Hi, we have a new customer: a group of limb-fitting clinics that lends hands to people in the first year after losing one. Each hand comes back, gets repaired and goes out to the next wearer, so it will be knocked, leaned on and worked hard. They want a left muscle-controlled prosthetic hand on a below-elbow socket, 200 sets a year. Each socket is made for one wearer. The first wearer measures 72 mm across the bony sides of the elbow. Wearers have to put it on alone. The hand must come off at the standard 50 mm quick-disconnect wrist, which has four electrical poles.

It has to pass for an adult's hand, so no more than 205 mm from wrist face to longest fingertip. The whole thing, socket and battery included, should weigh 760 g. I want 7 N at a fingertip in a pinch and a full close within 1.5 s. The thumb has to get from facing the fingers to a key grip without help from the other hand. With the power off it must still carry a 15 kg bag on the four fingers, take 60 N on the pad of any one digit without damage, and take 300 N on the palm when someone pushes up from a chair.

It runs on 7.4 V and should do 1,000 grips on a charge. It must be dead while it is charging. Expect rain, crumbs and kitchen splashes, but no swimming. A clinic technician should be able to change a broken finger at the bench. Aim for 4,000 euros a set in parts and making, before fitting.

# The design

**A hand that holds when it is switched off**

The loads come first. The bag puts 150 N on four fingers, and one straight finger must take 60 N on its pad. Both arrive with no current, so each drive must lock by itself or carry a brake.

Where do the motors go? A 10 mm gearmotor with the torque I need is 38 mm long with its encoder, and the longer inner finger segments have only 35 mm between axes. Motors in the fingers are out. I lay them in the palm, each in line behind its knuckle. From knuckle axis to motor end a drive takes 76 mm. With the knuckles 87 to 97 mm from the wrist face, 13 to 21 mm is left behind the motors for the wrist platform and the leads. The middle fingertip then reaches 183 mm.

There is no room there for brakes as well, so each motor turns an M4 x 0.7 screw. A bronze nut on it pulls two short links on a 7 mm crank. The lead angle is 3.6 degrees, which holds down to a friction of about 0.055. A two-start screw would close the hand in half the time, but would need about 0.11, and greased bronze doesn't promise that.

The motor gives 4.6 mN m x 21 x 0.8 = 77 mN m. At 26 % screw efficiency that is 2π x 77 / 0.7 x 0.26 = 180 N. The crank's arm is 7 mm at mid-stroke, 5.3 mm open and 4.6 mm closed, so the knuckle gets 1.25, 0.95 and 0.83 N m. At 15,200 rpm the nut covers its 9.9 mm in 1.2 s.

A motor in each middle joint would add four drives to a tight mass budget. Instead, a crossed steel link from the back of the knuckle bends the outer segment at 1.07 times the knuckle's rate when open. The longest finger then gives 950 / (79 + 1.07 x 44) = 7.5 N at its pad.

The same lever works backwards on the parts. 60 N on that pad puts 60 x 126 / 5.3 = 1,430 N along the screw. The thrust bearing, a bought F6-12M, is rated 1,590 N static. The screw's thread sees 1,430 / 8.8 = 163 MPa, and 303 stainless yields at 190 or more. The coupling link is worst with the finger closed: 60 x 44 / 2.7 = 980 N, or 330 MPa across its eye, which is why it is spring steel. The bag is milder: 37.5 N x 35 mm / 4.6 mm = 285 N on a screw.

**One drive, five times**

The cost aim decides that all four fingers and the thumb's flexion share one housing, nut, motor ring, bearing and gearmotor. A smaller drive for the little finger would save some grams, but adds a second set of fixtures and spares. That makes 1,000 housings a year, milled in 7075-T6. A casting die would be a lot of tooling for that number, and the bearing bore, guides and pin seats would still need machining. The nut's channel is open below, so the cutter reaches it in one set-up.

The thumb needs its own screw. A grip pulls a finger's screw forward but pushes the thumb's back, so the bearing moves behind the flange. The motor ring has a 0.5 mm pitch: run in until the screw binds and turned back 15 degrees, it leaves 0.02 mm of end play without shims.

**Turning the thumb, and letting it slip**

A thumb set by hand would be lighter, but needs the other hand. A sixth gearmotor across the palm therefore turns an 18:1 worm drive: 2.45 mN m x 84 x 0.73 x 18 x 0.30 = 0.81 N m, through 80 degrees at 60 degrees a second.

A worm can't be pushed back, and that is a danger here. 60 N sideways on the fully lifted thumb acts at 97 mm, which is 5.8 N m, or 920 N on a tooth of module 0.7. It would break. So the bronze wheel sits on a ground cone under four disc springs and slips at 1.3 N m, where the tooth carries 206 N.

**Skin, palm and socket**

A milled chassis carries the four finger drives in cradles. The shells round it are laser-sintered PA12, 1 mm thick, with 1.6 mm in the palm floor and five ribs that bring a lean onto the metal. A silicone cover 1.1 mm thick goes over them, with folds at the thumb's root that pay out as it moves. Fingertips and thumb have silicone moulded onto printed nylon cores, keyed by grooves and cross holes. Inner segments are milled aluminium, since the crank and joint pins load them directly.

For the socket I weigh a carbon lay-up on a plaster cast against printing from a scan of the limb. The lay-up is stiffer for its weight, but each one needs its own cast and hand work. Printing wins on the cost aim. A stiff inner socket is bonded into a printed frame. Its two wings spring over the elbow and hang on pads 65 mm apart, 7 mm less than the wearer's 72 mm. On bare skin I estimate that they hold 185 N. Bag and arm pull with about 160 N, and sweat can use up the 25 N between. So a 20 mm strap of polyester webbing backs them up. Two M3 screws and an aluminium plate hold it on a pad of the frame, on the side of the elbow's crease, where it slackens as the elbow bends. At 80 N a screw, the inserts press on the nylon with 80 / (4 x 4) = 5 MPa. The strap runs up the arm, over the shoulder and across the back to a sewn loop for the other arm. Buckles would be awkward to fasten alone; this goes on like a jacket. It is cut to the wearer, and drawn folded as it is packed. The limb is drawn in with a sock through an open 16 mm tube.

The forearm shell in front holds the wrist ring, the pack and a small board. It joins the frame over an O-ring with six M3 screws.

**Power and leads**

Five drives at 0.35 A for 1.2 s, closing and opening, use about 1.2 mAh a grip, so 1,000 grips need 1.2 Ah. I take a 2.2 Ah, 7.4 V pack; one of half the size would fall short before the electronics draw anything. I keep the hand's draw under 3 A, so the digits close together and are then tightened two at a time. The charging adapter's voltage cuts off the supply to hand and electrodes.

Each motor's six wires leave on its axis and end in a keyed plug. The thumb's lead is fixed along its drive and crosses both thumb axes in a 50 mm loop between two ties.

**Assembly and repair**

Each finger is built with its drive on the bench, slid into its cradle from the front, held by two M2 screws and plugged in. The palm shell follows, then the thumb unit from the side, the back shell and the cover. To change a finger, the technician peels back the cover, takes off the back shell, loosens the palm shell, takes out two screws and pulls a plug.

**Check against the brief**

- Length: met, 183 mm against 205.
- Mass: missed. Motors, wrist and battery alone are 242 g, and I estimate 904 g in all against 760, about 476 g of it in the hand and 49 g in the shoulder strap and its fixing. The common metal drives are part of that price. A smaller drive for the little finger won't take out the 144 g, and I know no cheap way that does. Before release the buyer must accept a set of this weight, or it has to be made lighter. Where the grams can come out is still to be worked out, and the model below has no such saving.
- Pinch: met by calculation, at stall. With its knuckle bent 46 degrees the middle finger gives 1,250 / (64 + 48) = 11 N. Fully open it falls to 7.5 N, and there it is to be tested, since friction in the joints can take the 7 % in hand. The thumb gives at least 9 N.
- Closing: met by calculation, 1.2 s against 1.5, unloaded and at 7.4 V.
- Thumb to key grip without help: to be tested with the cover on. The drive turns the thumb 80 degrees, but the cover's folds have to follow.
- 60 N on a pad: to be tested. Screws, bearings and coupling links hold by calculation, but the finger bearing has only 11 % in hand, and the printed thumb, the bonded fingertips and the two M2 screws that hold each finger's drive are not worked out. That has to be done before release. Sideways, the thumb gives way at its clutch by intent, at about 13 N when fully lifted.
- 15 kg bag: the drives hold it by calculation. Screw friction after wear is to be tested, and must stay above 0.055. So is the socket's hold, which I estimate at 185 N on bare skin against about 160 N. Sweat can use up those 25 N, and then bag and arm hang on the shoulder strap. Before release the strap, its screws and the frame's pad must be tested to carry the full 160 N alone.
- 300 N on the palm: to be tested. I expect 0.4 mm of sag, with 1 mm of room to the motors.
- 1,000 grips: to be tested, as standby and tightening currents are open.
- Knocks and hard use from wearer to wearer: not shown. Wear of the screws, nuts and links has to be worked out, and a whole hand run and knocked on a rig.
- Dead on charge: to be tested. The adapter's voltage is meant to open the supply, but the boards' circuits are not drawn yet.
- 7.4 V, 50 mm wrist with four poles: met. The pack is two 3.7 V cells in series, and the bought 50 mm wrist has four contacts, for supply, ground and two data lines.
- Putting it on alone: to be tested on the wearer, with the shoulder strap.
- Rain, crumbs and splashes: to be tested. The socket's seam and hatches are sealed, but the hand has open gaps of 0.25 mm at its bulkhead and 0.5 mm round the finger roots. It is shielded, not waterproof. If crumbs or water reach the drives or the control board, the gaps must be narrowed and the board coated; the model has no coating yet.
- Finger change: to be tested. The layout allows it, but the cover stays bonded to the thumb while it is peeled back, and replacing the cover is slower.
- 4,000 euros: not costed. Parts and making must be priced before the first batch is ordered. The shared drive, the printed socket and having moulds only for silicone serve it.

design.py (build123d, millimetres) builds the pieces and their assembly, and ends with product, the parts list, where each made piece names the folder of its shop programs. Its other words: bodies: what moves as one, the first standing still; joins: how the copies of a body hold; joints: a tree, each at 0 in the pose drawn; loops: pins that close a linkage; couples: gears, screws, belts and cables; order: each copy with the way it comes from, and how far; show: about six seconds of the product at work; stands: false if it is held, hung or bolted down; mounted: what a wall, door or bench holds; bends: pressed aside as the other moves; carries: the load of its use; yearly: how many are made in a year; spec: the ratings, loads, sizes and flows of such a product; drives: what moves each axis; tools: tool points with their payload; harnesses: wires and cables with their ends, holds and runs, cut to length. Part 1 of 4:

FILE: design.py
"""Left myoelectric hand with six drives, on a below-elbow socket."""
import math
from bisect import bisect
from functools import cache
from itertools import accumulate

from build123d import *


# The hand's frame: origin in the wrist face, X toward the fingertips, Y toward the little finger, Z out of the back.
WRIST_HEIGHT = 61.5
HAND = Location(Plane((0, 0, WRIST_HEIGHT), x_dir=(0, -1, 0), z_dir=(1, 0, 0)))

# Fingers: knuckle, fan angle, flexion as drawn, inner segment, outer segment
FINGERS = {
    "index": ((96, -27, 2), -4, 16, "long", "medium"),
    "middle": ((97, -4, 4), 5, 27, "long", "long"),
    "ring": ((93, 18.5, 2), 8, 24, "long", "medium"),
    "little": ((87, 36, -1), 14, 14, "short", "short"),
}
INNER = {"long": (35, 17, 14), "short": (29, 16, 14)}  # between the axes, width at the knuckle, width at the middle joint
OUTER = {"long": (51, 14.6), "medium": (45, 14.6), "short": (38, 14.2)}  # middle joint to tip, width
KNUCKLE_TRAVEL = 90
ROOT_R, MIDDLE_R, SEGMENT_EDGE_R = 9.5, 7, 5
MIDDLE_RISE = ROOT_R - MIDDLE_R  # the segment's back is straight
SKIN_WALL = 1.5
SKIN_BACK, SKIN_PAD = 3.5, 10.5  # where the skin begins on the finger's back and on its pad

# Thumb
THUMB_AXIS = (32.5, -20.3, -26)  # middle of the carrier, on the rotation axis
THUMB_AHEAD, THUMB_OFFSET = 3.5, 16.5  # from there to the flexion axis
THUMB_SWING, THUMB_SWINGS = 15, (-3, 77)  # from opposition toward the key grip: as drawn, limits
THUMB_LIFT, THUMB_LIFTS = 17, (5, 65)  # away from the hand's axis: as drawn, limits
OVERTRAVEL = 2  # the thumb's flexion homes at a third of its current on stops this far past its limits
THUMB_SKIN_FROM, THUMB_SKIN_WALL, THUMB_WALL = 17, 1.2, 1.4
THUMB_KEY_GROOVES, THUMB_KEY_HOLES, THUMB_HOLLOW = (24, 30), [(87, 4), (87, -1.5), (91.5, 1.3)], (33, 60)
WEB_FROM, WEB_SQUEEZE = 12, 0.3  # the cover's mouth lies between a shoulder here and the thumb's skin, and is bonded to both with silicone adhesive
LEAD_CHANNEL, TRENCH_W, TRENCH_H, LEAD_LOOP = (2.8, -3.5), 6, 6, 7  # the channel's inner corner
LEAD_TIE, LEAD_TIE_SLOT = (6, 9, -1.1), ((4.5, 7.5), (1.6, 3))  # the lead is tied under a bridge in the thumb's cheek
THUMB_CHIN, WEB_HOLLOW = -7.6, ((11, 15.9), (-7, 6), (-11.2, -8.8))  # room for the gear case when the thumb is closed

# Sculpted bodies as rows: x, y from, y to, z from, z to, fullness (2 is an ellipse); the palm adds its palm side's fullness and its widest line
PALM = [(0, -26, 26, -26, 26, 2, 2, 0), (6, -26, 26, -26, 26, 2, 2, 0), (15, -27.6, 27, -25, 24, 2, 2.3, -4),
        (25, -33.5, 30, -25, 22, 2.2, 2.6, -7), (37, -38, 33, -25, 21, 2.6, 3, -8), (52, -39, 37, -25, 19, 3, 4, -7),
        (68, -39, 40, -20, 16, 3.6, 5, -4), (80, -39, 44, -16, 14, 5, 6, -1), (90, -39, 46, -13, 13, 6, 6, 0), (100, -39, 46, -13, 13, 6, 6, 0)]
PALM_STATIONS = [0.3, 3, 6, 10, 14, 18, 23, 28, 33, 38, 43, 48, 53, 58, 63, 68, 73, 77.5, 81.5, 85, 88, 90.7]
RIM = [(93, 0.5), (94.8, 0.7), (96.2, 0.2), (97.2, -0.8), (97.6, -2)]  # the raised rim round the finger roots: x, height
ARCH_Y, ARCH_RISE, ARCH_DROP, ARCH_SWEEP = -5, 4, 0.0032, 0.0055  # the row of knuckles is a parabola, in height and in length
VALLEY_DEPTH, VALLEY_WIDTH = 1.8, 5  # between the knuckles
WEB_AT, WEB_SIZE, WEB_HEIGHT = (48, -22), (20, 17), 13  # the swelling of the thumb web
COVER_WALL, SHELL_WALL, CUFF_SQUEEZE = 1.1, 1, 0.3  # the cover is a glove silicone of 20 Shore A
ROOT_GAP = 0.5  # between a finger's root and its rim: the cover is a skin, and no seal
SHARED_WINDOW = ((81, 100), (24, 29), (-30, 5))  # ring and little finger stand too close for skin between them
THUMB = [(-8, -10, 10, -8, 13.5, 3), (2, -12, 12, -9, 15, 3), (20, -12, 13, -8, 16.3, 2.8), (42, -11, 13.5, -7, 18.5, 2.6), (60, -9.5, 10, -6, 17, 2.5),
         (76, -8.5, 8.5, -6.5, 14, 2.6), (97, -8, 7, -7, 10, 2.3)]
BOOT = [(-39, -15, -5, -28, -18, 2), (-30, -18, 1, -31, -9.5, 2.1), (-22, -18.5, 8, -31, -0.5, 2.2), (-13, -17, 13.5, -29, 9.8, 2.5), (-4, -15.5, 15.5, -27, 16.6, 2.9),
        (4, -14.5, 15, -25, 17.6, 3), (WEB_FROM, -14.2, 14.6, -19, 17.6, 3), (THUMB_SKIN_FROM, -12.4, 13.3, -11.5, 16.5, 2.9)]
# Hollow folds in web and inner flank pay out 20 mm of skin each way as the thumb lifts and swings: height, slope, two circles (centre, radius)
FOLDS = [(-12, 0, ((-9, -6), 16), ((20, -3), 8.5)), (-5, 12, ((-10, -10), 12), ((1, -9), 9)), (3, 22, ((-7, -9), 10.5), ((0, -9), 8))]
FOLD_T, FOLD_WALL = 3.6, 0.8

# Fits
LEAD_IN, BUSH_LEAD_IN, TAP_LEAD_IN, THREAD_CHAMFER = 0.3, 0.15, 0.1, 0.5
PRESS = 0.02  # a bush is this much larger than its seat, and is pressed in from outside down to its flange
# Joint and crank pins are pressed in greased, against a forked shim that fills the joint's side gap; the crank pin is an oversize dowel
PIN_SEAT, CRANK_PIN_OVER = {2: 2, 3: 2.985}, 0.015
LINK_SEAT = 2.02  # a link pin slides in, and the segment's cheeks shut it in
RUN = 0.03  # play of a pin in its bush or link
PITCH = {2: 0.4, 2.5: 0.45, 3: 0.5, 4: 0.7, 5: 0.8}  # ISO metric coarse threads
FINE_PITCH = 0.5
SINK = {2: 4.5, 3: 6.72}  # countersinks for ISO 10642 heads
CLEAR = {2: 2.2, 2.5: 2.7, 3: 3.2, 5: 5.3}  # ISO 273 fine clearance holes

# Linkage, in a finger's frame: origin on the knuckle axis
JOINT_PIN_D, JOINT_PIN_L = 3, 14  # ISO 8734
LINK_PIN_D, LINK_PIN_L, CRANK_PIN_L = 2, 8, 12  # ISO 8734 sizes
KNOCK_OUT_D = 1.2  # behind the shoulder that the crank pin stops on
CRANK_R, CRANK_ANGLE = 7, -45  # the drive links' pin in the inner segment
ANCHOR_R, ANCHOR_ANGLE = 5, 36  # the coupling link's pin in the knuckle
LEVER_R, LEVER_ANGLE = 4.6, -45  # its pin in the outer segment
REST_BEND = 5  # of the middle joint in the open hand
DRIVE_LINK_L, DRIVE_LINK_T, DRIVE_LINK_W, LINK_EYE_R, NUT_EYE_R = 16, 1.2, 3.4, 2, 3
COUPLER_T, COUPLER_W = 1.5, 2.4
SLOT_W, TONGUE_W = 8.2, 7
SLOT_STEPS = [(-12, 1.5), (-6.4, 5.8), (-4.6, 7.5), (0, 8.4)]  # where each level of the channel begins, and its height; the first is the extension stop
BACK_PAST_JOINT = 2  # the segment's back ends this far past the middle joint
CORNER_R = 1.6  # left by the cutter
PAD_W, PAD_FROM, PAD_BEFORE_JOINT, PAD_TOP, PAD_PROUD, PAD_SQUEEZE = 11.6, 11.6, 9.5, -3.5, 0.4, 0.3
BUSH_D, BUSH_L, BUSH_FLANGE_D, FLANGE_T = 4.5, 2.5, 5.6, 0.5
BUSH_PROUD, BUSH_RECESS_D = 0.5, 6  # a fork's bushes stand this far into its slot
BUSH_SEAT = SLOT_W / 2 - BUSH_PROUD + BUSH_L
LEVER_W, LEVER_HUB_R, LEVER_LUG_R, LEVER_NECK = 6.8, 5.4, 2.4, ((4, 0.3), 3)
STEM_TO, STEM_T, GLUE_GAP = 22, 4.4, 0.1  # the lever's stem in the nylon core
SAW_D, LEVER_SLOT_TOP = 32, -0.3
KEY_HOLE_D, KEY_W, KEY_DEPTH = 2.5, 1.5, 0.6  # cross holes and grooves that lock a skin to its core
TIP_LOAD = 60

# Screw drive, in the same frame
DRIVE_Z = -6
END_PLAY, SCREW_PLAY = 0.05, 0.02  # the motor ring is run in until the screw binds, and turned back 15 degrees
SCREW_D, SCREW_TIP, SCREW_CHAMFER = 4, -7.6, 0.6
SCREW_LEAD = PITCH[SCREW_D]  # 3.6 degrees: it locks itself down to a friction of 0.055
SCREW_FLANGE_D, SCREW_FLANGE_T, SCREW_SEAT_D, SCREW_SEAT_L = 9.5, 1.5, 5.99, 4.2
NUT_D, NUT_W, NUT_SPAN, TRUNNION_D = 7, 5.6, 11.8, 4  # 170 MPa on the trunnions under the fingertip load
# Thrust ball bearing F6-12M: 1590 N static, against 180 N at stall, 280 N under the hook load and 1430 N under the fingertip load
BEARING_BORE, BEARING_D, BEARING_W, BEARING_WASHER_T, BEARING_EASE = 6, 12, 4.5, 1.4, 0.2
RING_D, RING_L, RING_NOSE_D, RING_NOSE_L, RING_AF, RING_FLATS_L = 12.5, 5.5, 11.85, 1, 11, 1.5  # M12.5 x 0.5, tapped in the bearing's bore
SHOULDER_X, SHOULDER_T = -26.3, 1.5  # the floor of that bore
HOUSING_W, BARREL_W, HOUSING_REAR, HOUSING_FRONT, HOUSING_BEVEL = 12, 14, -36.8, -9.9, 3.9
SPINE_TOP, CHANNEL_TOP, RAIL_Z = 1.5, -2.3, -10
KNUCKLE_R, ANCHOR_LUG_R, ANCHOR_SLOT_W = 3, 2.2, 1.7
GUIDE_W = TRUNNION_D + 0.05
HOUSING_SCREWS = (-13.5, -20.5)
RING_X = SHOULDER_X - BEARING_W - SCREW_FLANGE_T - SCREW_PLAY - FLANGE_T
MOTOR_X = RING_X - RING_L
MOTOR_D, GEARHEAD_L, MOTOR_L, ENCODER_L = 10, 12, 24, 2
MOTOR_END = MOTOR_X - GEARHEAD_L - MOTOR_L - ENCODER_L
NOSE_D, NOSE_L = 6, 2.5  # M6 x 0.5
SHAFT_D, SHAFT_L, TANG_T, TANG_SLOT_W, TANG_SLOT_DEPTH = 2.5, 4.6, 1.5, 1.6, 1.8
LEAD_PITCH = 0.7  # of the six leads in the middle of the encoder's cap
# At 1 A, 4.6 mN m x 21 x 0.8 into a 0.7 lead at 26 % gives 180 N: 1.25 N m on the crank, 7.5 N on the longest finger when open and 11 N in a pinch;
# 15,200 rpm at 7.4 V close a finger in 1.2 s
KNUCKLE_RATED, KNUCKLE_PEAK, KNUCKLE_SPEED = 0.4, 1.25, 77  # at mid-stroke; the peak falls to 0.95 open and 0.83 closed

# Thumb rotation
MODULE, WHEEL_TEETH, WORM_PITCH_D, BACKLASH = 0.7, 18, 8, 0.08
WORM_LEAD = math.pi * MODULE
LEAD_ANGLE = math.degrees(math.atan(MODULE / WORM_PITCH_D))
WORM_ROOT_D, WORM_TIP_D = WORM_PITCH_D - 2.5 * MODULE, WORM_PITCH_D + 2 * MODULE
WORM_THREAD, WORM_SHOULDERS, WORM_END = (-3.4, 2.5), (-5.4, 2.8), -8.2
CARRIER_L, CARRIER_W, CARRIER_R, CRANK_LUG_R, CARRIER_SLOT_FROM, CARRIER_ARM_FROM = 12, 14, 4.5, 2.5, 6, -2.5
REST_L, REST_H = 11.8, 3.5  # the carrier's lug that the closed thumb rests on
THUMB_SHAFT_D = 4
SPRING_PIN_D, SPRING_PIN_L, SPRING_PIN_WALL = 1.5, 8, 0.3  # ISO 8752
SHAFT_BUSH_D, SHAFT_BUSH_FLANGE_D = 5.5, 7
LUG_T, LUG_W, LUG_BEVEL = 2.2, 10, 2.5
LUG_OUT = CARRIER_L / 2 + END_PLAY + BUSH_L  # the lugs' outer faces, from the carrier's middle
# The wheel's hollow flanks wrap 57 degrees of the hardened worm, in line contact on 1.4 teeth: 330 MPa at rated torque, 530 at stall
WHEEL_D = MODULE * (WHEEL_TEETH + 2)
WHEEL_W, THROAT_W, WHEEL_X, WHEEL_HUB_D, WHEEL_HUB_L = 4.4, 3.8, 13.5, 8.5, 0.6
# Slip clutch: four disc springs in series press the wheel on the shaft's cone, so 0.01 of wear there costs 7 % of their force.
# It is greased, slipped twenty turns and then set to 1.3 N m, which is 220 MPa at the root of one tooth
CONE_D, CONE_L, CONE_ANGLE, CONE_DRAW, COLLAR_R = 8.3, 3.5, 10, 0.5, 0.5
CLUTCH_THREAD_D, CLUTCH_THREAD_L, CLUTCH_NUT_AF, CLUTCH_NUT_T = 6, 3.8, 8, 2.5  # M6 x 0.5
DISCS, DISC_D, DISC_BORE, DISC_T, DISC_FREE, DISC_FITTED = 4, 12.5, 6.2, 0.7, 1, 0.81  # DIN 2093 A 12.5: 570 N as fitted
WORM_AT = (THUMB_AXIS[0] + WHEEL_X, THUMB_AXIS[1], THUMB_AXIS[2] + (MODULE * WHEEL_TEETH + WORM_PITCH_D) / 2)
CASE_R, CASE_BORE, CASE_FRONT, CASE_TOP = 8.4, 15, 52.4, -9.4  # the bracket's gear case, packed with grease
CAP_SPIGOT_L, CAP_WALL, CAP_H, CAP_NOSE_D = 2.2, 0.8, 3.6, 11
MOTOR_WALL = (3.35, CASE_R)  # along the worm
WORM_PLUG_D, WORM_PLUG_L, PLUG_THREAD_L, PLUG_SLOT_DEPTH = 10.5, 3.8, 4, 0.8  # M10.5 x 0.5
BRACKET_T, BRACKET_LIP, BRACKET_FRONT = 3.5, 1.5, 40.5
BRACKET_SCREWS = (27, 36.5)
TIE_HOLE, TIE_HOLE_D = (35.5, -25.8), 3
# A flat on the carrier's heel lands on two faces of the bracket's stop block, 5 degrees past each limit: 80 MPa under the fingertip load
STOP_FLAT, STOP_L = 3.5, 6.5
STOP_TILT = 45 - sum(THUMB_SWINGS) / 2
SWING_GEARHEAD_L, SWING_MOTOR_L = 15, 16
# At 7.4 V, 2.45 mN m x 84 x 0.73 x 18 at 30 % gives 0.81 N m, of which the cover's folds take up to 0.1; 15,400 rpm gives 60 degrees a second
SWING_RATED, SWING_PEAK, SWING_SPEED = 0.3, 0.81, 60

# Chassis, platform, board
PLATE_Z, PLATE_T = 5.5, 2.5
PLATE_TOP = PLATE_Z + PLATE_T
PLATE = [(9, -5), (46, -5), (65, -28), (84.2, -29), (84.2, -5), (81, 6), (81, 19), (75, 27.5), (62, 24), (46, 5), (9, 5)]
CRADLE_W, CRADLE_DEPTH, CRADLE_FROM, CRADLE_TO, CRADLE_PLAY = 10, 1, -27, -10.3, 0.05
STEP_WEB = (-12.5, -8, -5)  # across the little finger's cradle: the web that steps down to it
KEEL_W, KEEL_Z, RIB_FROM = 5.5, -10, 39  # a rib runs on from the keel to the front post, between the middle and ring drives
KEELS = [(2.5, 18), (23.5, 41)]
FOOT_W, FOOT_TO, FOOT_Z = 25, 9, -1
FOOT_SCREWS = [(-9, 3.5), (0, 3.5), (9, 3.5), (0, -6.5)]
POST_D, POST_Z = 4.4, -5
SHELL_SCREWS = [(15, 0), (81.5, -15.5), (80.5, 5.5)]  # from the back and from the palm side
BOSS_D, BOSS_BORE, BOSS_FLOOR = 6.4, 4.4, 2
SHELL_FROM, SHELL_TO, THUMB_OPENING = 3, 92, [(19, -6.3), (57.5, -6.3), (57.5, -24), (66, -33), (66, -50), (19, -50)]
# The palm is leaned on: its floor is thicker, and ribs and posts stand between it and the metal
PALM_LOAD, FLOOR_EXTRA, FLOOR_SPAN, MOTOR_ROOM = 300, 0.6, (8, 72), 1  # it sags 0.4 under that load, and stays clear of the motors
PALM_RIBS, RIB_T, ACCESS_D, ACCESS_POST_D = (15, 27, 38.5, 53.5, 62), 2.2, 5.2, 8
# A bulkhead behind the knuckles shuts the hand, and each screw lies in a well of its own under a hood; only the links come out
BULKHEAD_X, BULKHEAD_HALF, BULKHEAD_T, BULKHEAD_GAP = -10.1, 8.2, 1, 0.25
BULKHEAD_SEAM = (-5.5, -3, 2)  # its halves meet at the middle height, and are free of the shells' wall between the other two
WELL_TOP, WELL_WALL, SADDLE_L, HOOD_W = -2.5, 0.9, 2, 5
PLATFORM_D, PLATFORM_L, PLATFORM_T, PLATFORM_FLANGE_D, PLATFORM_FLANGE_T, PLATFORM_RECESS_D = 47.4, 5.5, 2.5, 49.4, 1, 45
PLATFORM_HOLES, PLATFORM_HOLE_D = [(-16.5, -3), (16.5, -3), (0, -17)], 10
LEAD_HOLE = (3, 14)
BOARD_Z, BOARD_T = 9, 0.8
BOARD = [(30, -24), (40, -24), (40, -27), (48, -27), (48, -22), (76.5, -22), (76.5, -8.5), (74, -8.5), (74, -3), (76.5, -3), (76.5, 13), (70.2, 13), (70.2, 19.5),
         (30, 19.5)]  # notched over the fingers' screws
BOARD_SCREWS = [(41, 0), (73, -15.8), (73, 5)]
HAND_PLUGS = {"wrist": ("J1", 33.3, 1.8, 270), "index": ("J2", 33.3, -19.1, 270), "middle": ("J3", 33.3, -9.15, 270), "ring": ("J4", 33.3, 12.8, 270),
              "little": ("J5", 42, 16.2, 180), "thumb": ("J6", 55, -18.7, 0), "swing": ("J7", 65, 16.2, 180)}  # reference, place, turn
LIGHT_AT, LIGHT_D, LIGHT_FOOT_D, LIGHT_FOOT_Z, LIGHT_FOOT_L, LIGHT_TOP = (44, -25), 3, 4.5, 11, 1.5, 16.9
LIGHT_SEAT_D, LIGHT_GRIP_D = 3.3, 2.6  # its holes in shell and cover

# Quick-disconnect wrist: the standard 50 mm lamination ring and its plug
WRIST_RING_D, WRIST_RING_L, WRIST_GAP = 50, 23, 0.5
LOCK_BALLS, LOCK_BALL_D, LOCK_PCD, LOCK_Z = 12, 3, 36.6, -9
WRIST_PLUG_D, WRIST_PLUG_L, WRIST_PCD, WRIST_DETENTS, COAX_D, COAX_L = 36, 20, 30, 18, 10, 13

# Socket, shaped to one wearer; fittings stand at an x and an angle from the back of the hand toward the little finger
SOCKET = [(-204, -30, 62, -40, 44, 2.4), (-170, -33, 58, -40, 43, 2.3), (-140, -30, 52, -39, 41, 2.4), (-110, -31, 46, -38, 39, 2.6), (-78, -29, 38, -37, 36, 2.8),
          (-55, -29, 34, -36, 33, 2.6), (-30, -29, 30, -33, 29, 2.4), (-10, -28, 27.5, -29, 27.5, 2.1), (-WRIST_GAP, -26.5, 26.5, -26.5, 26.5, 2)]
FOREARM_WALL, FRAME_WALL, LINER_WALL = 2.2, 2.5, 2
SEAM_X, SEAM_GAP, SEAM_DEPTH, SEAM_CORD_D = -77, 2, 2, 2.4  # the groove between the two shells, and the O-ring that they squeeze in it
SEAM_WALL, SPIGOT_L, SPIGOT_WALL, SPIGOT_PLAY = 3.4, 14, 1.7, 0.15  # under the groove the shells butt on a shoulder
FRAME_RIM_X, FRAME_RIM_LEAN = -181, 17
SEAM_SCREWS = range(30, 360, 60)
LINER = [(-262, -26, 44, -36, 43, 2.6), (-230, -28, 58, -38, 44, 2.5), (-204, -27.4, 59.4, -37.4, 41.4, 2.4), (-180, -30, 56.6, -37.4, 40.6, 2.3),
         (-165, -30, 54.3, -37.1, 39.9, 2.3), (-150, -26.2, 48.8, -34.2, 36.2, 2.3), (-140, -20.5, 42, -29.5, 30.5, 2.2), (-129, -13.5, 34, -23, 24, 2.05),
         (-121, -7.5, 27.5, -17, 18, 2)]
# The liner is a stiff inner socket, bonded into the frame all round and wiped clean in place. Its wings spring over the elbow's condyles and hang the arm on two pads above them;
# its brim runs under the point of the elbow. The limb is drawn in with a sock through an open tube, which also lets the air out
BRIM_WALL, BRIM_SPAN, BRIM_EDGE_R, LIMB_END_R, BOND_TO = 3, (-165, -195), 1, 6, -150
CONDYLE_PAD_AT, CONDYLE_PAD_R, CONDYLE_GAP = (-240, 6), 16, 65  # the gap is 7 less than the wearer's width over the condyles
PULL_TUBE_AT, PULL_TUBE_ANGLE, PULL_TUBE_D, PULL_TUBE_WALL = (-136.5, 22, 0), 63, 16, 1.6
WING_ROOT, WING_ROOT_R, WING_TIP_R = (-184, -9), 40, 16  # the cut for the elbow's crease runs into each wing in a wide sweep, along which it bends
LINER_TRIM = [(-100, -45), (-172, -45), WING_ROOT, (-264, -15), (-254, 30), (-236, 50), (-236, 70), (-100, 70)]
# The shoulder loop backs up the condyle pads: its strap is screwed to a pad on the side of the elbow's crease, high enough to clear the frame's rim
LOOP_AT, LOOP_PAD_L, LOOP_PAD_W, LOOP_PAD_H, LOOP_SCREW_PITCH = (-125, -34.5, 0), 26, 22, 8.5, 14
LOOP_W, LOOP_T, LOOP_PLATE_T = 20, 1.5, 1.5
LOOP_FOLDS, LOOP_LAYERS, LOOP_LAYER_PITCH, LOOP_SEWN = (-130, -30), 16, 2, 5  # as packed; its end is sewn back to this layer
HATCHES = [(-121, 0), (-114, 43)]
HATCH_L, HATCH_W, HATCH_R, HATCH_H, HATCH_WALL, HATCH_SUNK, HATCH_LEDGE, PLINTH_T = 44, 25, 7, 4, 1.6, 1.5, 3, 4.5
SNAP_W, SNAP_T, SNAP_BARB, SNAP_RAMP, PRINT_PLAY = 8, 0.9, 0.7, 0.3, 0.3
PRY_NOTCH, PRY_NOTCH_H = (-13, -7), 0.8  # in the outer half of the rim
GASKET_W, GASKET_T, GASKET_FITTED = 2.5, 1.5, 1  # closed-cell foam under each hatch
ELECTRODES = [(-163, -4), (-163, 32), (-163, 184), (-163, 148)]
ELECTRODE_L, ELECTRODE_W, ELECTRODE_H, ELECTRODE_R = 27, 18, 10, 3
ELECTRODE_PROUD, CONTACT_H = 1, 0.8  # both ends of its face stand this far inside the liner
SLEEVE_T, SLEEVE_FITTED, SLEEVE_SPAN = 1.3, 1, (-9.6, -2.4)  # its silicone sleeve seals in liner and frame, on both sides of the lead
SURROUND_W, SURROUND_TOP = 2.4, -1.3  # the frame's rim that the sleeve stops under
ELECTRODE_LEAD, LEAD_NOTCH_L, LEAD_NOTCH_W, LEAD_NOTCH_TOP = (ELECTRODE_L / 2, -4, -5.1), 12, 6, -3.6
RELIEF, PLATEAU = 0.6, ((-52, 10), 34, 34, 9)  # the raised field round the vent: place, length, width, corner
FLUTES = [((-63, -28), 15, 4, -10), ((-71.5, -54), 24, 6, 90)]  # shallow hollows beside it: place, length, width, turn
VENT, VENT_L, VENT_W, VENT_TURN = (-42, 21), 17, 4.5, 38
VENT_SUNK, VENT_FLOOR, VENT_HOLE_D, VENT_HOLES, VENT_PITCH, MEMBRANE_T = 0.9, 1.6, 1.6, 4, 4, 0.3  # a membrane over these holes keeps the rain out
DRAIN_D, DRAIN_PITCH, WEEP_AT, WEEP_D = 4, 32, (-27, 135), 2  # in the battery bay's floor, and at the lowest place of the hanging arm
SWITCH_AT, BUTTON_AT, PORT_AT = (-90, 1), (-36, -108), (-118, -38)
SWITCH_HOLE, SWITCH_BEZEL, SWITCH_LIP, SWITCH_DEPTH, SWITCH_BUTTON, SWITCH_TRAVEL, SWITCH_TAB_L, SWITCH_TABS = 10, 13, 1.5, 10, 8, 1, 3, 4
PORT_NECK, PORT_FLATS, PORT_L, PORT_FLANGE_D, PORT_FLANGE_T, PORT_MOUTH, PORT_DEEP, PORT_TAG_L, PORT_TAGS = 8, 7.3, 12, 10.2, 1.5, 3.9, 9, 5, 5.2  # DC 3.5 x 1.35, M8 x 0.75
PORT_NUT_AF, PORT_NUT_T = 10, 2
PANEL_T, PANEL_SUNK = 2.5, 0.6  # the flat seats of switch, button and port
BEZEL_L, BEZEL_R, BEZEL_NOSE_R, BEZEL_T = 21, 8, 6.5, 2
PORT_CAP_D, PORT_CAP_H = 15, 5
PORT_STEM_D, PORT_STEM_L, PORT_PIN_ROOM = 4.4, 6, 1.5
STRAP_L, STRAP_W, STRAP_T, STRAP_PEG_D, STRAP_BARB = 17, 5, 1.2, 2.6, 0.4  # the cap's tether
CELL_L, CELL_W, CELL_T, CELL_X = 52, 40, 21, -31.5  # two 104050 cells; the pack's front
BAY_WALL, BAY_PLAY, BAY_Y, BAY_POST_D, BAY_POST_AT = 1.4, 0.6, 2, 6.4, 15
CELL_PAD, CELL_GAP = (20, 15, 3), 2  # foam, squeezed by a third
LID_X, LID_T = CELL_X - CELL_L - CELL_GAP, 2
SOCKET_BOARD, SOCKET_BOARD_AT, SOCKET_BOARD_T, SOCKET_BOARD_LIFT = (40, 38), (0, -4), 1.6, 4
SOCKET_BOARD_SCREWS = [(-16, 2), (16, 2)]
SOCKET_PLUGS = {"battery": ("J1", -12, 9, 90), "power": ("J2", -8, -3, 90), "charge": ("J3", -3, 14.5, 0), "wrist": ("J4", -6, -13, 0), "grip": ("J5", 7.5, 14.5, 0),
                "electrode 1": ("J6", -15.5, -6, 90), "electrode 2": ("J7", -15.5, -14, 90), "electrode 3": ("J8", 15.5, 10, 270), "electrode 4": ("J9", 15.5, -12, 270)}


# ---------------------------------------------------------------- sculpted bodies

def half_outline(y0, y1, mid, high, power, count):
    """Points at even steps along half a superellipse, from y1 over the crown to y0."""
    turns = [k * math.pi / 400 for k in range(401)]
    fine = [Vector(0, (y0 + y1) / 2 + (y1 - y0) / 2 * math.copysign(abs(math.cos(t)) ** (2 / power), math.cos(t)),
                   mid + (high * math.sin(t) ** (2 / power) if 0 < k < 400 else 0)) for k, t in enumerate(turns)]
    run = [0, *accumulate((b - a).length for a, b in zip(fine, fine[1:]))]
    spots = [(bisect(run, s := run[-1] * k / count) - 1, s) for k in range(1, count)]
    return [fine[0], *(fine[i] + (fine[i + 1] - fine[i]) * ((s - run[i]) / (run[i + 1] - run[i])) for i, s in spots), fine[-1]]


def half_edge(points, way):
    """A spline through half a section, upright at both ends; way is 1 for the upper half."""
    ends = [Vector(0, 0, way * (points[1] - points[0]).length), Vector(0, 0, -way * (points[-1] - points[-2]).length)]
    return Edge.make_spline(points, ends, parameters=list(range(len(points))), scale=False)


def eased(rows, places, at):
    """The row at a place, on curves that pass through the given rows and never overshoot them."""
    steps = [b - a for a, b in zip(places, places[1:])]
    rates = [[(v - u) / h for u, v in zip(a, b)] for a, b, h in zip(rows, rows[1:], steps)]
    slopes = [rates[0], *([2 * p * q / (p + q) if p * q > 0 else 0 for p, q in zip(a, b)] for a, b in zip(rates, rates[1:])), rates[-1]]
    k = min(max(bisect(places, at) - 1, 0), len(steps) - 1)
    t, h = (at - places[k]) / steps[k], steps[k]
    return [(1 + 2 * t) * (1 - t) ** 2 * a + t * (1 - t) ** 2 * h * p + t * t * (3 - 2 * t) * b + t * t * (t - 1) * h * q
            for a, b, p, q in zip(rows[k], rows[k + 1], slopes[k], slopes[k + 1])]


def row_at(rows, x):
    return tuple(eased(rows, [r[0] for r in rows], x))


def domed(row, depth):
    """Rows that close an end with a dome, from its pole inward."""
    x, y0, y1, z0, z1, n = row
    y, z = (y0 + y1) / 2, (z0 + z1) / 2
    return [(x + depth * (1 - math.sqrt(1 - f * f)), y + (y0 - y) * f, y + (y1 - y) * f, z + (z0 - z) * f, z + (z1 - z) * f, n)
            for f in (0.06, 0.12, 0.2, 0.3, 0.4, 0.5, 0.6, 0.7, 0.8, 0.87, 0.93, 0.97, 0.99, 1)]


def body(rows, wall=0.0, start=0, end=0, past=1.0, count=24):
    """A smooth solid along X through rows. start, end: depth of a dome there. With wall: the room inside, which runs past an open end."""
    if wall:
        near = [(rows[max(k - 1, 0)], rows[min(k + 1, len(rows) - 1)]) for k in range(len(rows))]
        rows = [(r[0], *(r[i] + wall * math.hypot(1, (b[i] - a[i]) / (b[0] - a[0])) * (1 if i % 2 else -1) for i in range(1, 5)), r[5]) for r, (a, b) in zip(rows, near)]
    for way, depth in ((1, start), (-1, end)):
        first, *rest = rows[::way]
        first = (first[0] + way * (wall if depth else -past * bool(wall)), *first[1:])
        rows = ((domed(first, way * (depth - wall)) if depth else [first]) + rest)[::way]
    run = [0, *accumulate(math.hypot(b[0] - a[0], max(abs(v - u) for u, v in zip(a[1:5], b[1:5]))) for a, b in zip(rows, rows[1:]))]
    sections = []
    for k in range(count):
        x, y0, y1, z0, z1, n = eased(rows, run, run[-1] * k / (count - 1))
        sections.append(Wire([half_edge([p + Vector(x, 0, 0) for p in half_outline(y0, y1, (z0 + z1) / 2, way * (z1 - z0) / 2, n, 12)], way) for way in (1, -1)]))
    return Solid.make_loft(sections)


def ramp(x, a, b):
    t = min(max((x - a) / (b - a), 0), 1)
    return t * t * (3 - 2 * t)


@cache
def palm_ring(x, rim=0.0):
    """Points round the palm at x: a row, with the valleys between the knuckles, the thumb web and the arch of the knuckles."""
    _, y0, y1, z0, z1, n_back, n_palm, mid = row_at(PALM, x)
    flat = half_outline(y0 - rim, y1 + rim, mid, z1 + rim - mid, n_back, 32) + half_outline(y0 - rim, y1 + rim, mid, z0 - rim - mid, n_palm, 32)[-2:0:-1]
    across = [finger[0][1] for finger in FINGERS.values()]
    ring = []
    for p in flat:
        valley = VALLEY_DEPTH * ramp(x, 62, 98) * sum(math.exp(-((p.Y - (a + b) / 2) / VALLEY_WIDTH) ** 2) for a, b in zip(across, across[1:]))
        web = WEB_HEIGHT * ramp(x, 6, 30) * math.exp(-((x - WEB_AT[0]) / WEB_SIZE[0]) ** 2 - ((p.Y - WEB_AT[1]) / WEB_SIZE[1]) ** 2)
        relief = -valley * (p.Z - mid) / (z1 - mid) if p.Z > mid else -web * ((p.Z - mid) / (z0 - mid)) ** 2
        out = (p.Y - ARCH_Y) ** 2
        ring.append(Vector(x - ramp(x, 30, 90) * ARCH_SWEEP * out, p.Y, p.Z + relief + ramp(x, 45, 85) * (ARCH_RISE - ARCH_DROP * out)))
    return ring


def palm_halves(wall=0.0, back=None, front=None, floor=0.0):
    """The back's and the palm side's edge of each section: outside or, with wall, so far under it between back and front; floor: that much more in the palm."""
    if wall:
        rings = []
        for x in [back, *(x for x in PALM_STATIONS if back + 2 < x < front - 2), front]:
            ring, before, after = palm_ring(x), palm_ring(x - 1), palm_ring(x + 1)
            more = floor * min(ramp(x, FLOOR_SPAN[0] - 5, FLOOR_SPAN[0] + 5), ramp(x, FLOOR_SPAN[1] + 5, FLOOR_SPAN[1] - 5))
            rings.append([p - (ring[(i + 1) % 64] - ring[i - 1]).cross(after[i] - before[i]).normalized() * (wall + more * ramp(abs(i - 48), 15, 10)) for i, p in enumerate(ring)])
    else:
        rings = [*map(palm_ring, PALM_STATIONS), *(palm_ring(*r) for r in RIM)]
    return [(half_edge(ring[:33], 1), half_edge([ring[0], *ring[:31:-1]], -1)) for ring in rings]


@cache
def palm_body(wall=0.0, back=None, front=None):
    halves = palm_halves(wall, back, front)
    caps = [Face(Wire(halves[0])), Face.make_surface_from_curves(*halves[-1])]
    return Solid(Shell([*Shell.make_loft([Wire(pair) for pair in halves]).faces(), *caps])).fix()


def palm_wall(side):
    """The shells' wall under the cover, parted along the palm's widest line; side is 1 for the back and -1 for the palm."""
    faces = palm_halves(COVER_WALL, SHELL_FROM, SHELL_TO), palm_halves(COVER_WALL + SHELL_WALL, SHELL_FROM, SHELL_TO, FLOOR_EXTRA)
    pairs = [(outer[side < 0], inner[side < 0]) for outer, inner in zip(*faces)]
    sections = [Wire([outer, Edge.make_line(outer @ 1, inner @ 1), inner, Edge.make_line(inner @ 0, outer @ 0)]) for outer, inner in pairs]
    return Solid(Shell([*Shell.make_loft(sections).faces(), *(Face.make_surface_from_curves(*pairs[end]) for end in (0, -1))])).fix()


# ---------------------------------------------------------------- common features

DOWN, UP = (Align.CENTER, Align.CENTER, Align.MAX), (Align.CENTER, Align.CENTER, Align.MIN)


def polar(radius, angle):
    return Vector(radius * math.cos(math.radians(angle)), radius * math.sin(math.radians(angle)))


def heading(v):
    return math.degrees(math.atan2(v.Y, v.X))


def wrapped_circles(*circles):
    """The outline of lines and arcs round circles (centre, radius) that are listed anticlockwise."""
    circles = [(Vector(c), r) for c, r in circles]
    pairs = list(zip(circles, circles[1:] + circles[:1]))
    outs = [heading(b - a) - math.degrees(math.acos((ra - rb) / (b - a).length)) for (a, ra), (b, rb) in pairs]
    edges = []
    for ((a, ra), (b, rb)), before, out in zip(pairs, outs[-1:] + outs, outs):
        edges.append(Edge.make_three_point_arc(a + polar(ra, before), a + polar(ra, before + (out - before) % 360 / 2), a + polar(ra, out)))
        edges.append(Edge.make_line(a + polar(ra, out), b + polar(rb, out)))
    return Face(Wire(edges))


def block(xs, ys, zs, mode=Mode.ADD):
    """A box between two values on each axis."""
    with Locations(tuple(sum(pair) / 2 for pair in (xs, ys, zs))):
        Box(*(abs(b - a) for a, b in (xs, ys, zs)), mode=mode)


def turn(*profile, mode=Mode.ADD):
    """Revolves points (diameter, z) about Z, at each current location."""
    add(Solid.revolve(Face(Wire.make_polygon([(d / 2, 0, z) for d, z in profile])), 360, Axis.Z), mode=mode)


def bore(d, depth, lead=LEAD_IN):
    """A hole down from each current location, with a lead-in chamfer."""
    turn((0, 0), (d + 2 * lead, 0), (d, -lead), (d, -depth), (0, -depth), mode=Mode.SUBTRACT)


def tapped(d, depth):
    """A blind tapped hole, drilled three pitches deeper than its thread."""
    bore(d, depth, TAP_LEAD_IN)
    Cylinder((d - PITCH[d]) / 2, depth + 3 * PITCH[d], align=DOWN, mode=Mode.SUBTRACT)


def pin_hole(d, *places):
    """Holes right through along Y, at places (x, z)."""
    with Locations(*[Location((Vector(p).X, 0, Vector(p).Y), (90, 0, 0)) for p in places]):
        Cylinder(d / 2, 40, mode=Mode.SUBTRACT)


def fork_seats(pivot, crank, half):
    """In a fork whose cheeks end at half: seats for two bushes, which go in from outside, and for the crank pin."""
    for side in (-1, 1):
        with Locations(facing((pivot.X, side * BUSH_SEAT, pivot.Y), (0, side, 0))):
            bore(BUSH_D, BUSH_SEAT, BUSH_LEAD_IN)
            Cylinder(BUSH_RECESS_D / 2, half, align=UP, mode=Mode.SUBTRACT)
    with Locations(facing((crank.X, half, crank.Y), (0, 1, 0))):
        depth, drill = half + CRANK_PIN_L / 2, LINK_PIN_D - 0.15
        bore(PIN_SEAT[LINK_PIN_D], depth)
        turn((0, 0), (drill, 0), (drill, -depth - 0.5), (0, -depth - 0.85), mode=Mode.SUBTRACT)
    pin_hole(KNOCK_OUT_D, crank)


def facing(origin, way):
    return Location(Plane(origin, z_dir=way))


def largest(shape):
    return max(shape.solids(), key=lambda s: s.volume)


# ---------------------------------------------------------------- linkage

CRANK, ANCHOR, LEVER = polar(CRANK_R, CRANK_ANGLE), polar(ANCHOR_R, ANCHOR_ANGLE), polar(LEVER_R, LEVER_ANGLE)


def coupler_length(size):
    return (Vector(INNER[size][0], MIDDLE_RISE) + polar(LEVER_R, LEVER_ANGLE - REST_BEND) - ANCHOR).length


def middle_angle(flexion, size):
    """The middle joint's flexion that the crossed link gives."""
    reach = polar(ANCHOR_R, ANCHOR_ANGLE + flexion) - Vector(INNER[size][0], MIDDLE_RISE)
    spread = math.acos((reach.length ** 2 + LEVER_R ** 2 - coupler_length(size) ** 2) / (2 * reach.length * LEVER_R))
    return LEVER_ANGLE + 360 - heading(reach) % 360 - math.degrees(spread)


def nut_x(flexion):
    pin = polar(CRANK_R, CRANK_ANGLE - flexion)
    return pin.X - math.sqrt(DRIVE_LINK_L ** 2 - (pin.Y - DRIVE_Z) ** 2)


GUIDE_END = round(nut_x(KNUCKLE_TRAVEL) - TRUNNION_D / 2, 1)  # the trunnions stop here when the finger is closed
CHANNEL_END = SHOULDER_X + SHOULDER_T
THUMB_MID_LIFT = THUMB_LIFTS[1] + OVERTRAVEL - KNUCKLE_TRAVEL / 2  # at mid-stroke, so that the guides' end stops the lifted thumb
THUMB_PIVOT = Vector(THUMB_AHEAD, THUMB_OFFSET)
THUMB_CRANK = THUMB_PIVOT + polar(CRANK_R, 90 + THUMB_MID_LIFT)


# ---------------------------------------------------------------- fingers

def half_width(size, x):
    length, root, middle = INNER[size]
    return (root + (middle - root) * x / length) / 2


@cache
def segment_body(size):
    length = INNER[size][0]
    with BuildPart() as segment:
        with BuildSketch(Plane.XZ):
            add(wrapped_circles(((0, 0), ROOT_R), ((length, MIDDLE_RISE), MIDDLE_R)))
        extrude(amount=ROOT_R + 2, both=True)
        with BuildSketch():
            ends = (-ROOT_R - 2, length + MIDDLE_R + 2)
            Polygon(*[(x, -half_width(size, x)) for x in ends], *[(x, half_width(size, x)) for x in ends[::-1]], align=None)
        extrude(amount=ROOT_R + 2, both=True, mode=Mode.INTERSECT)
        sides = segment.faces().sort_by(Axis.Y)
        fillet(sides[0].edges() + sides[-1].edges(), SEGMENT_EDGE_R)
    return segment.part


def pad_outline(size, grown=0.0):
    end = INNER[size][0] - PAD_BEFORE_JOINT
    with BuildSketch() as outline:
        with Locations(((PAD_FROM + end) / 2, 0)):
            RectangleRounded(end - PAD_FROM + grown, PAD_W + grown, CORNER_R)
    return outline.sketch


def make_inner_segment(size="long"):
    length = INNER[size][0]
    with BuildPart() as segment:
        add(segment_body(size))
        for start, height in [*SLOT_STEPS, (length + BACK_PAST_JOINT, ROOT_R + 1)]:  # the channel, open to the palm side
            with BuildSketch(Plane.XY.offset(height)):
                with Locations((start, 0)):
                    RectangleRounded(2 * length, SLOT_W, CORNER_R, align=(Align.MIN, Align.CENTER))
            extrude(amount=-3 * ROOT_R, mode=Mode.SUBTRACT)
        extrude(Pos(0, 0, PAD_TOP) * pad_outline(size), -ROOT_R, mode=Mode.SUBTRACT)  # ledges that carry the grip pad
        fork_seats(Vector(), CRANK, half_width(size, CRANK.X))
        pin_hole(PIN_SEAT[JOINT_PIN_D], (length, MIDDLE_RISE))
        with Locations(facing((length, half_width(size, length - JOINT_PIN_D), MIDDLE_RISE), (0, 1, 0))):
            bore(PIN_SEAT[JOINT_PIN_D], 1)
    return segment.part


def make_little_inner_segment():
    return make_inner_segment("short")


def make_grip_pad(size="long"):
    with BuildPart() as pad:
        extrude(Pos(0, 0, PAD_TOP) * pad_outline(size, PAD_SQUEEZE), -ROOT_R)
        add(Pos(0, 0, -PAD_PROUD) * segment_body(size), mode=Mode.INTERSECT)
    return pad.part


def make_little_grip_pad():
    return make_grip_pad("short")


@cache
def tip_body(size, wall=0.0):
    """The outer segment's outside or, with wall, what lies under its skin."""
    length, half = OUTER[size][0], OUTER[size][1] / 2
    rows = [(2, -half, half, -6.5, 7, 3.2), (length / 2, -half, half, -6.5, 6.8, 3.2), (length, 0.2 - half, half - 0.2, -6, 5.5, 3.2)]
    with BuildPart() as tip:
        add(body(rows, wall, end=5, count=30))
        with BuildSketch(Plane.XZ):  # room for the inner segment
            Polygon((-5, -8), (SKIN_PAD + 1.5, -8), (SKIN_BACK - 0.5, 8), (-5, 8), align=None)
            Circle(MIDDLE_R + 0.2)
        extrude(amount=ROOT_R, both=True, mode=Mode.SUBTRACT)
    return tip.part


def make_tip_lever():
    """Carries the middle joint's bushes and the coupling link's pin; its stem is bonded into the core."""
    with BuildPart() as lever:
        with BuildSketch(Plane.XZ) as outline:
            add(wrapped_circles(((0, 0), LEVER_HUB_R), (LEVER, LEVER_LUG_R), LEVER_NECK))
            RectangleRounded(STEM_TO, STEM_T, 1, align=(Align.MIN, Align.CENTER))
            fillet(outline.vertices().filter_by(lambda v: abs(abs(v.Y) - STEM_T / 2) < 0.01 and v.X < STEM_TO / 2), CORNER_R)
        extrude(amount=LEVER_W / 2, both=True)
        with BuildSketch(Plane.XZ):  # the coupling link swings in this saw cut
            with Locations((0, LEVER_SLOT_TOP - SAW_D / 2)):
                Circle(SAW_D / 2)
        extrude(amount=ANCHOR_SLOT_W / 2, both=True, mode=Mode.SUBTRACT)
        with Locations(*[facing((0, side * LEVER_W / 2, 0), (0, side, 0)) for side in (-1, 1)]):
            bore(BUSH_D, LEVER_W / 2, BUSH_LEAD_IN)
        with Locations(facing((LEVER.X, LEVER_W / 2, LEVER.Y), (0, 1, 0))):
            bore(LINK_SEAT, LEVER_W)
    return lever.part


def stem_pocket():
    """The room for the lever's stem, with a flared mouth."""
    half = STEM_T / 2 + GLUE_GAP
    with BuildPart() as pocket:
        with BuildSketch(Plane.XZ):
            Polygon((0, 0), (STEM_TO + GLUE_GAP, 0), (STEM_TO + GLUE_GAP, half), (MIDDLE_R + 1.5, half), (0, 2 * half), align=None)
            mirror(about=Plane.XZ)
        extrude(amount=LEVER_W / 2 + GLUE_GAP, both=True)
    return pocket.part


def make_tip_core(size="medium"):
    with BuildPart() as core:
        add(tip_body(size, SKIN_WALL))
        block((SKIN_PAD + KEY_W, SKIN_PAD + 2 * KEY_W), (-ROOT_R, ROOT_R), (-ROOT_R, ROOT_R), Mode.SUBTRACT)
        add(tip_body(size, SKIN_WALL + KEY_DEPTH).split(Plane.YZ.offset(STEM_TO), Keep.BOTTOM))
        add(stem_pocket(), mode=Mode.SUBTRACT)
        pin_hole(KEY_HOLE_D, (STEM_TO + 3.5, 0), (OUTER[size][0] - 7, 0))
    return core.part


def make_long_tip_core():
    return make_tip_core("long")


def make_short_tip_core():
    return make_tip_core("short")


def make_tip_skin(size="medium"):
    with BuildPart() as skin:
        add(tip_body(size))
        add(make_tip_core(size), mode=Mode.SUBTRACT)
    return largest(skin.part)


def make_long_tip_skin():
    return make_tip_skin("long")


def make_short_tip_skin():
    return make_tip_skin("short")


def flat_link(length, width, thickness, *eyes):
    """Two eyes (radius, pin) on a shank."""
    with BuildPart() as link:
        with BuildSketch() as outline:
            Rectangle(length, width, align=(Align.MIN, Align.CENTER))
            for x, (radius, _) in zip((0, length), eyes):
                with Locations((x, 0)):
                    Circle(radius)
            fillet(outline.vertices().filter_by(lambda v: abs(abs(v.Y) - width / 2) < 0.01), 2)
        extrude(amount=thickness / 2, both=True)
        for x, (_, pin) in zip((0, length), eyes):
            with Locations(facing((x, 0, -thickness / 2), (0, 0, -1))):
                bore(pin + RUN, thickness, BUSH_LEAD_IN)
    return link.part


def make_coupling_link(size="long"):
    return flat_link(coupler_length(size), COUPLER_W, COUPLER_T, (LINK_EYE_R, LINK_PIN_D), (LINK_EYE_R, LINK_PIN_D))


def make_little_coupling_link():
    return make_coupling_link("short")


def make_drive_link():
    return flat_link(DRIVE_LINK_L, DRIVE_LINK_W, DRIVE_LINK_T, (NUT_EYE_R, TRUNNION_D), (LINK_EYE_R, LINK_PIN_D))


def flanged_bush(inside, seat, flange, length=BUSH_L):
    """The flange's seat lies on z = 0, the sleeve above it."""
    with BuildPart() as bush:
        Cylinder(flange / 2, FLANGE_T, align=DOWN)
        Cylinder((seat + PRESS) / 2, length, align=UP)
        chamfer(bush.edges().group_by(Axis.Z)[-1], LEAD_IN)
        with Locations((0, 0, length)):
            bore(inside, length + FLANGE_T, BUSH_LEAD_IN)
    return bush.part


def make_joint_bush():
    return flanged_bush(JOINT_PIN_D + RUN, BUSH_D, BUSH_FLANGE_D)


def make_shaft_bush():
    return flanged_bush(THUMB_SHAFT_D, SHAFT_BUSH_D, SHAFT_BUSH_FLANGE_D)


def make_thrust_bush():
    """In the shoulder of the thumb's housing: it takes the screw's pull as the thumb opens."""
    return flanged_bush(SCREW_D + RUN, SHAFT_BUSH_D, SHAFT_BUSH_FLANGE_D, SHOULDER_T)


# ---------------------------------------------------------------- screw drive

RING_THREAD_DEPTH = round(RING_X - HOUSING_REAR - 0.2, 1)  # the ring can go 0.8 past its place
# The face of the screw's flange that bears on the balls. A grip pulls a finger's screw forward and pushes the thumb's back, so the thumb's stack is reversed
FLANGE_X, THUMB_FLANGE_X = SHOULDER_X - BEARING_W, RING_X + BEARING_W
SCREW_TAIL = RING_X - BUSH_L


def barrel_outline(play=0.0):
    """The housing's section round bearing and ring."""
    half, bevel = BARREL_W / 2 + play, HOUSING_BEVEL + play / 2
    side = [(half, play), (half, DRIVE_Z - half + bevel), (half - bevel, DRIVE_Z - half)]
    return Face(Wire.make_polygon([(0, y, z) for y, z in side] + [(0, -y, z) for y, z in side[::-1]]))


def barrel(start, end, play=0.0):
    return Solid.extrude(Pos(start, 0, 0) * barrel_outline(play), (end - start, 0, 0))

def make_drive_housing():
    half = HOUSING_W / 2
    with BuildPart() as housing:
        add(barrel(HOUSING_REAR, CHANNEL_END))
        block((CHANNEL_END, HOUSING_FRONT), (-half, half), (RAIL_Z, 0))
        with BuildSketch(Plane.XY.offset(CHANNEL_TOP)):  # the nut's channel
            with Locations((CHANNEL_END, 0)):
                RectangleRounded(-CHANNEL_END, SLOT_W, CORNER_R, align=(Align.MIN, Align.CENTER))
        extrude(amount=-HOUSING_W, mode=Mode.SUBTRACT)
        with BuildSketch(Plane.XZ):  # the spine keys into the chassis and ends in the knuckle
            with Locations((0, CHANNEL_TOP)):
                Rectangle(-HOUSING_REAR, SPINE_TOP - CHANNEL_TOP, align=(Align.MAX, Align.MIN))
            add(wrapped_circles(((0, 0), KNUCKLE_R), (ANCHOR, ANCHOR_LUG_R)))
        extrude(amount=TONGUE_W / 2, both=True)
        block((GUIDE_END, HOUSING_FRONT), (-half, half), (DRIVE_Z - GUIDE_W / 2, DRIVE_Z + GUIDE_W / 2), Mode.SUBTRACT)  # guides for the nut's trunnions
        block((0, ROOT_R), (-ANCHOR_SLOT_W / 2, ANCHOR_SLOT_W / 2), (-ROOT_R, ROOT_R), Mode.SUBTRACT)
        for d, at in ((PIN_SEAT[JOINT_PIN_D], Vector()), (LINK_SEAT, ANCHOR)):
            with Locations(facing((at.X, TONGUE_W / 2, at.Y), (0, 1, 0))):
                bore(d, TONGUE_W)
        with Locations(*[(x, 0, SPINE_TOP) for x in HOUSING_SCREWS]):
            Cylinder(1, SPINE_TOP - CHANNEL_TOP, align=DOWN, mode=Mode.SUBTRACT)  # M2
        with Locations(facing((HOUSING_REAR, 0, DRIVE_Z), (-1, 0, 0))):
            bore(RING_D, RING_THREAD_DEPTH, TAP_LEAD_IN)
            for d, depth in ((BEARING_D, SHOULDER_X - HOUSING_REAR), (SHAFT_BUSH_D, CHANNEL_END - HOUSING_REAR + 2)):
                Cylinder(d / 2, depth, align=DOWN, mode=Mode.SUBTRACT)
    return housing.part


def screw_steps(flange, way):
    """Points (diameter, x) from the tail and from the tip to the flange's rim. way: 1 if the bearing's seat lies in front of the flange, -1 behind it."""
    journal, seat_end, back = THUMB_SHAFT_D - RUN, flange + way * SCREW_SEAT_L, flange - way * SCREW_FLANGE_T
    tail, tip = [(journal - 2 * LEAD_IN, SCREW_TAIL), (journal, SCREW_TAIL + LEAD_IN)], [(SCREW_D - 2 * SCREW_CHAMFER, SCREW_TIP), (SCREW_D, SCREW_TIP - SCREW_CHAMFER)]
    plain, seated = (tail, tip)[::way]
    plain += [(plain[-1][0], back), (SCREW_FLANGE_D, back)]
    seated += [(seated[-1][0], seat_end), (SCREW_SEAT_D - 2 * LEAD_IN, seat_end), (SCREW_SEAT_D, seat_end - way * LEAD_IN), (SCREW_SEAT_D, flange), (SCREW_FLANGE_D, flange)]
    return tail, tip


def make_lead_screw(flange=FLANGE_X, way=1):
    """Z is the drive's X. The slotted tail runs in the motor ring's bush."""
    tail, tip = screw_steps(flange, way)
    with BuildPart() as screw:
        turn((0, SCREW_TAIL), *tail, *tip[::-1], (0, SCREW_TIP))
        with Locations((0, 0, SCREW_TAIL)):
            Box(SCREW_FLANGE_D, TANG_SLOT_W, TANG_SLOT_DEPTH, align=UP, mode=Mode.SUBTRACT)
    return screw.part


def make_thumb_lead_screw():
    """Its neck runs in the thrust bush, and its bearing stands on the motor ring."""
    return make_lead_screw(THUMB_FLANGE_X, -1)


def make_drive_nut():
    """Trunnions along Z, thread along X."""
    with BuildPart() as nut:
        Cylinder(NUT_D / 2, NUT_W)
        Cylinder(TRUNNION_D / 2, NUT_SPAN)
        ends = nut.edges().group_by(Axis.Z)
        chamfer(ends[0] + ends[-1], LEAD_IN)
        Cylinder(SCREW_D / 2, 2 * NUT_D, rotation=(0, 90, 0), mode=Mode.SUBTRACT)
    return nut.part


def make_motor_ring():
    """The gearhead is tightened on its lower face. Its fine thread sets the screw's end play, and threadlocker keeps it set."""
    shoulder = RING_L - RING_NOSE_L
    with BuildPart() as ring:
        turn((0, 0), (RING_D, 0), (RING_D, shoulder - LEAD_IN), (RING_NOSE_D, shoulder), (RING_NOSE_D, RING_L), (0, RING_L))
        with Locations((0, 0, RING_L)):
            bore(SHAFT_BUSH_D, RING_L, BUSH_LEAD_IN)
        with Locations(facing((0, 0, 0), (0, 0, -1))):
            bore(NOSE_D, RING_L - BUSH_L, TAP_LEAD_IN)
        for side in (-1, 1):
            block((-RING_D, RING_D), (side * RING_AF / 2, side * RING_D), (0, RING_FLATS_L), Mode.SUBTRACT)
    return ring.part


def make_bearing_inner_ring():
    """The shaft washer, with the caged balls on it."""
    with BuildPart() as ring:
        Cylinder((BEARING_D - BEARING_EASE) / 2, BEARING_WASHER_T, align=UP)
        Hole(BEARING_BORE / 2)
        with BuildSketch(Plane.XY.offset(BEARING_WASHER_T)):
            Circle(BEARING_D / 2 - 2 * BEARING_EASE)
            Circle(BEARING_BORE / 2 + BEARING_EASE, mode=Mode.SUBTRACT)
        extrude(amount=BEARING_W - 2 * BEARING_WASHER_T)
    return ring.part


def make_bearing_outer_ring():
    """The housing washer."""
    with BuildPart() as ring:
        with Locations((0, 0, BEARING_W)):
            Cylinder(BEARING_D / 2, BEARING_WASHER_T, align=DOWN)
        Hole((BEARING_BORE + BEARING_EASE) / 2)
    return ring.part


def make_gearmotor(gearhead=GEARHEAD_L, motor=MOTOR_L):
    """The gearhead's face lies on z = 0. The leads leave on the axis, so it may stand at any angle when it is tight."""
    length = gearhead + motor + ENCODER_L
    with BuildPart() as case:
        Cylinder(MOTOR_D / 2, length, align=DOWN)
        for seam in (-gearhead, -gearhead - motor):
            turn((MOTOR_D, seam - 0.2), (MOTOR_D, seam + 0.2), (MOTOR_D - 0.4, seam), mode=Mode.SUBTRACT)
        Cylinder(NOSE_D / 2, NOSE_L, align=UP)
        Cylinder(SHAFT_D / 2 + 0.02, 2 * NOSE_L, mode=Mode.SUBTRACT)
    return case.part


def make_swing_gearmotor():
    return make_gearmotor(SWING_GEARHEAD_L, SWING_MOTOR_L)


def make_gearmotor_shaft():
    with BuildPart() as shaft:
        with Locations((0, 0, SHAFT_L)):
            Cylinder(SHAFT_D / 2, SHAFT_L + NOSE_L - 0.05, align=DOWN)
        chamfer(shaft.edges().group_by(Axis.Z)[-1], LEAD_IN)
        for side in (-1, 1):
            block((-SHAFT_D, SHAFT_D), (side * TANG_T / 2, side * SHAFT_D), (NOSE_L + 0.2, SHAFT_L), Mode.SUBTRACT)
    return shaft.part


# ---------------------------------------------------------------- thumb

THUMB_SCREW_SEAT = -SPINE_TOP - 2.6


@cache
def thumb_outside():
    return body(THUMB, end=7, count=40)


@cache
def thumb_tip():
    return thumb_outside().split(Plane.YZ.offset(THUMB_SKIN_FROM), Keep.TOP)


def thumb_under(depth, start, end):
    """What lies so far under the thumb's outside, between two places."""
    return body([row_at(THUMB, start + (end - start) * k / 5) for k in range(6)], depth, past=0, count=8)


def thumb_screw_wells():
    return [Solid.make_cylinder(2, 10, Plane((-x, 0, THUMB_SCREW_SEAT), z_dir=(0, 0, -1))) for x in HOUSING_SCREWS]


@cache
def thumb_under_skin():
    """The thumb's root and what lies under its skin, with the grooves and cross holes that lock the skin on."""
    with BuildPart() as core:
        add(thumb_outside())
        split(bisect_by=Plane.YZ.offset(WEB_FROM), keep=Keep.BOTTOM)
        add(body(THUMB, THUMB_SKIN_WALL, end=7, count=40).split(Plane.YZ.offset(WEB_FROM - 2), Keep.TOP))
        for start in THUMB_KEY_GROOVES:
            block((start, start + KEY_W), (-20, 20), (-20, 20), Mode.SUBTRACT)
            add(thumb_under(THUMB_SKIN_WALL + KEY_DEPTH, start - 1, start + KEY_W + 1))
        pin_hole(KEY_HOLE_D, *THUMB_KEY_HOLES)
    return core.part
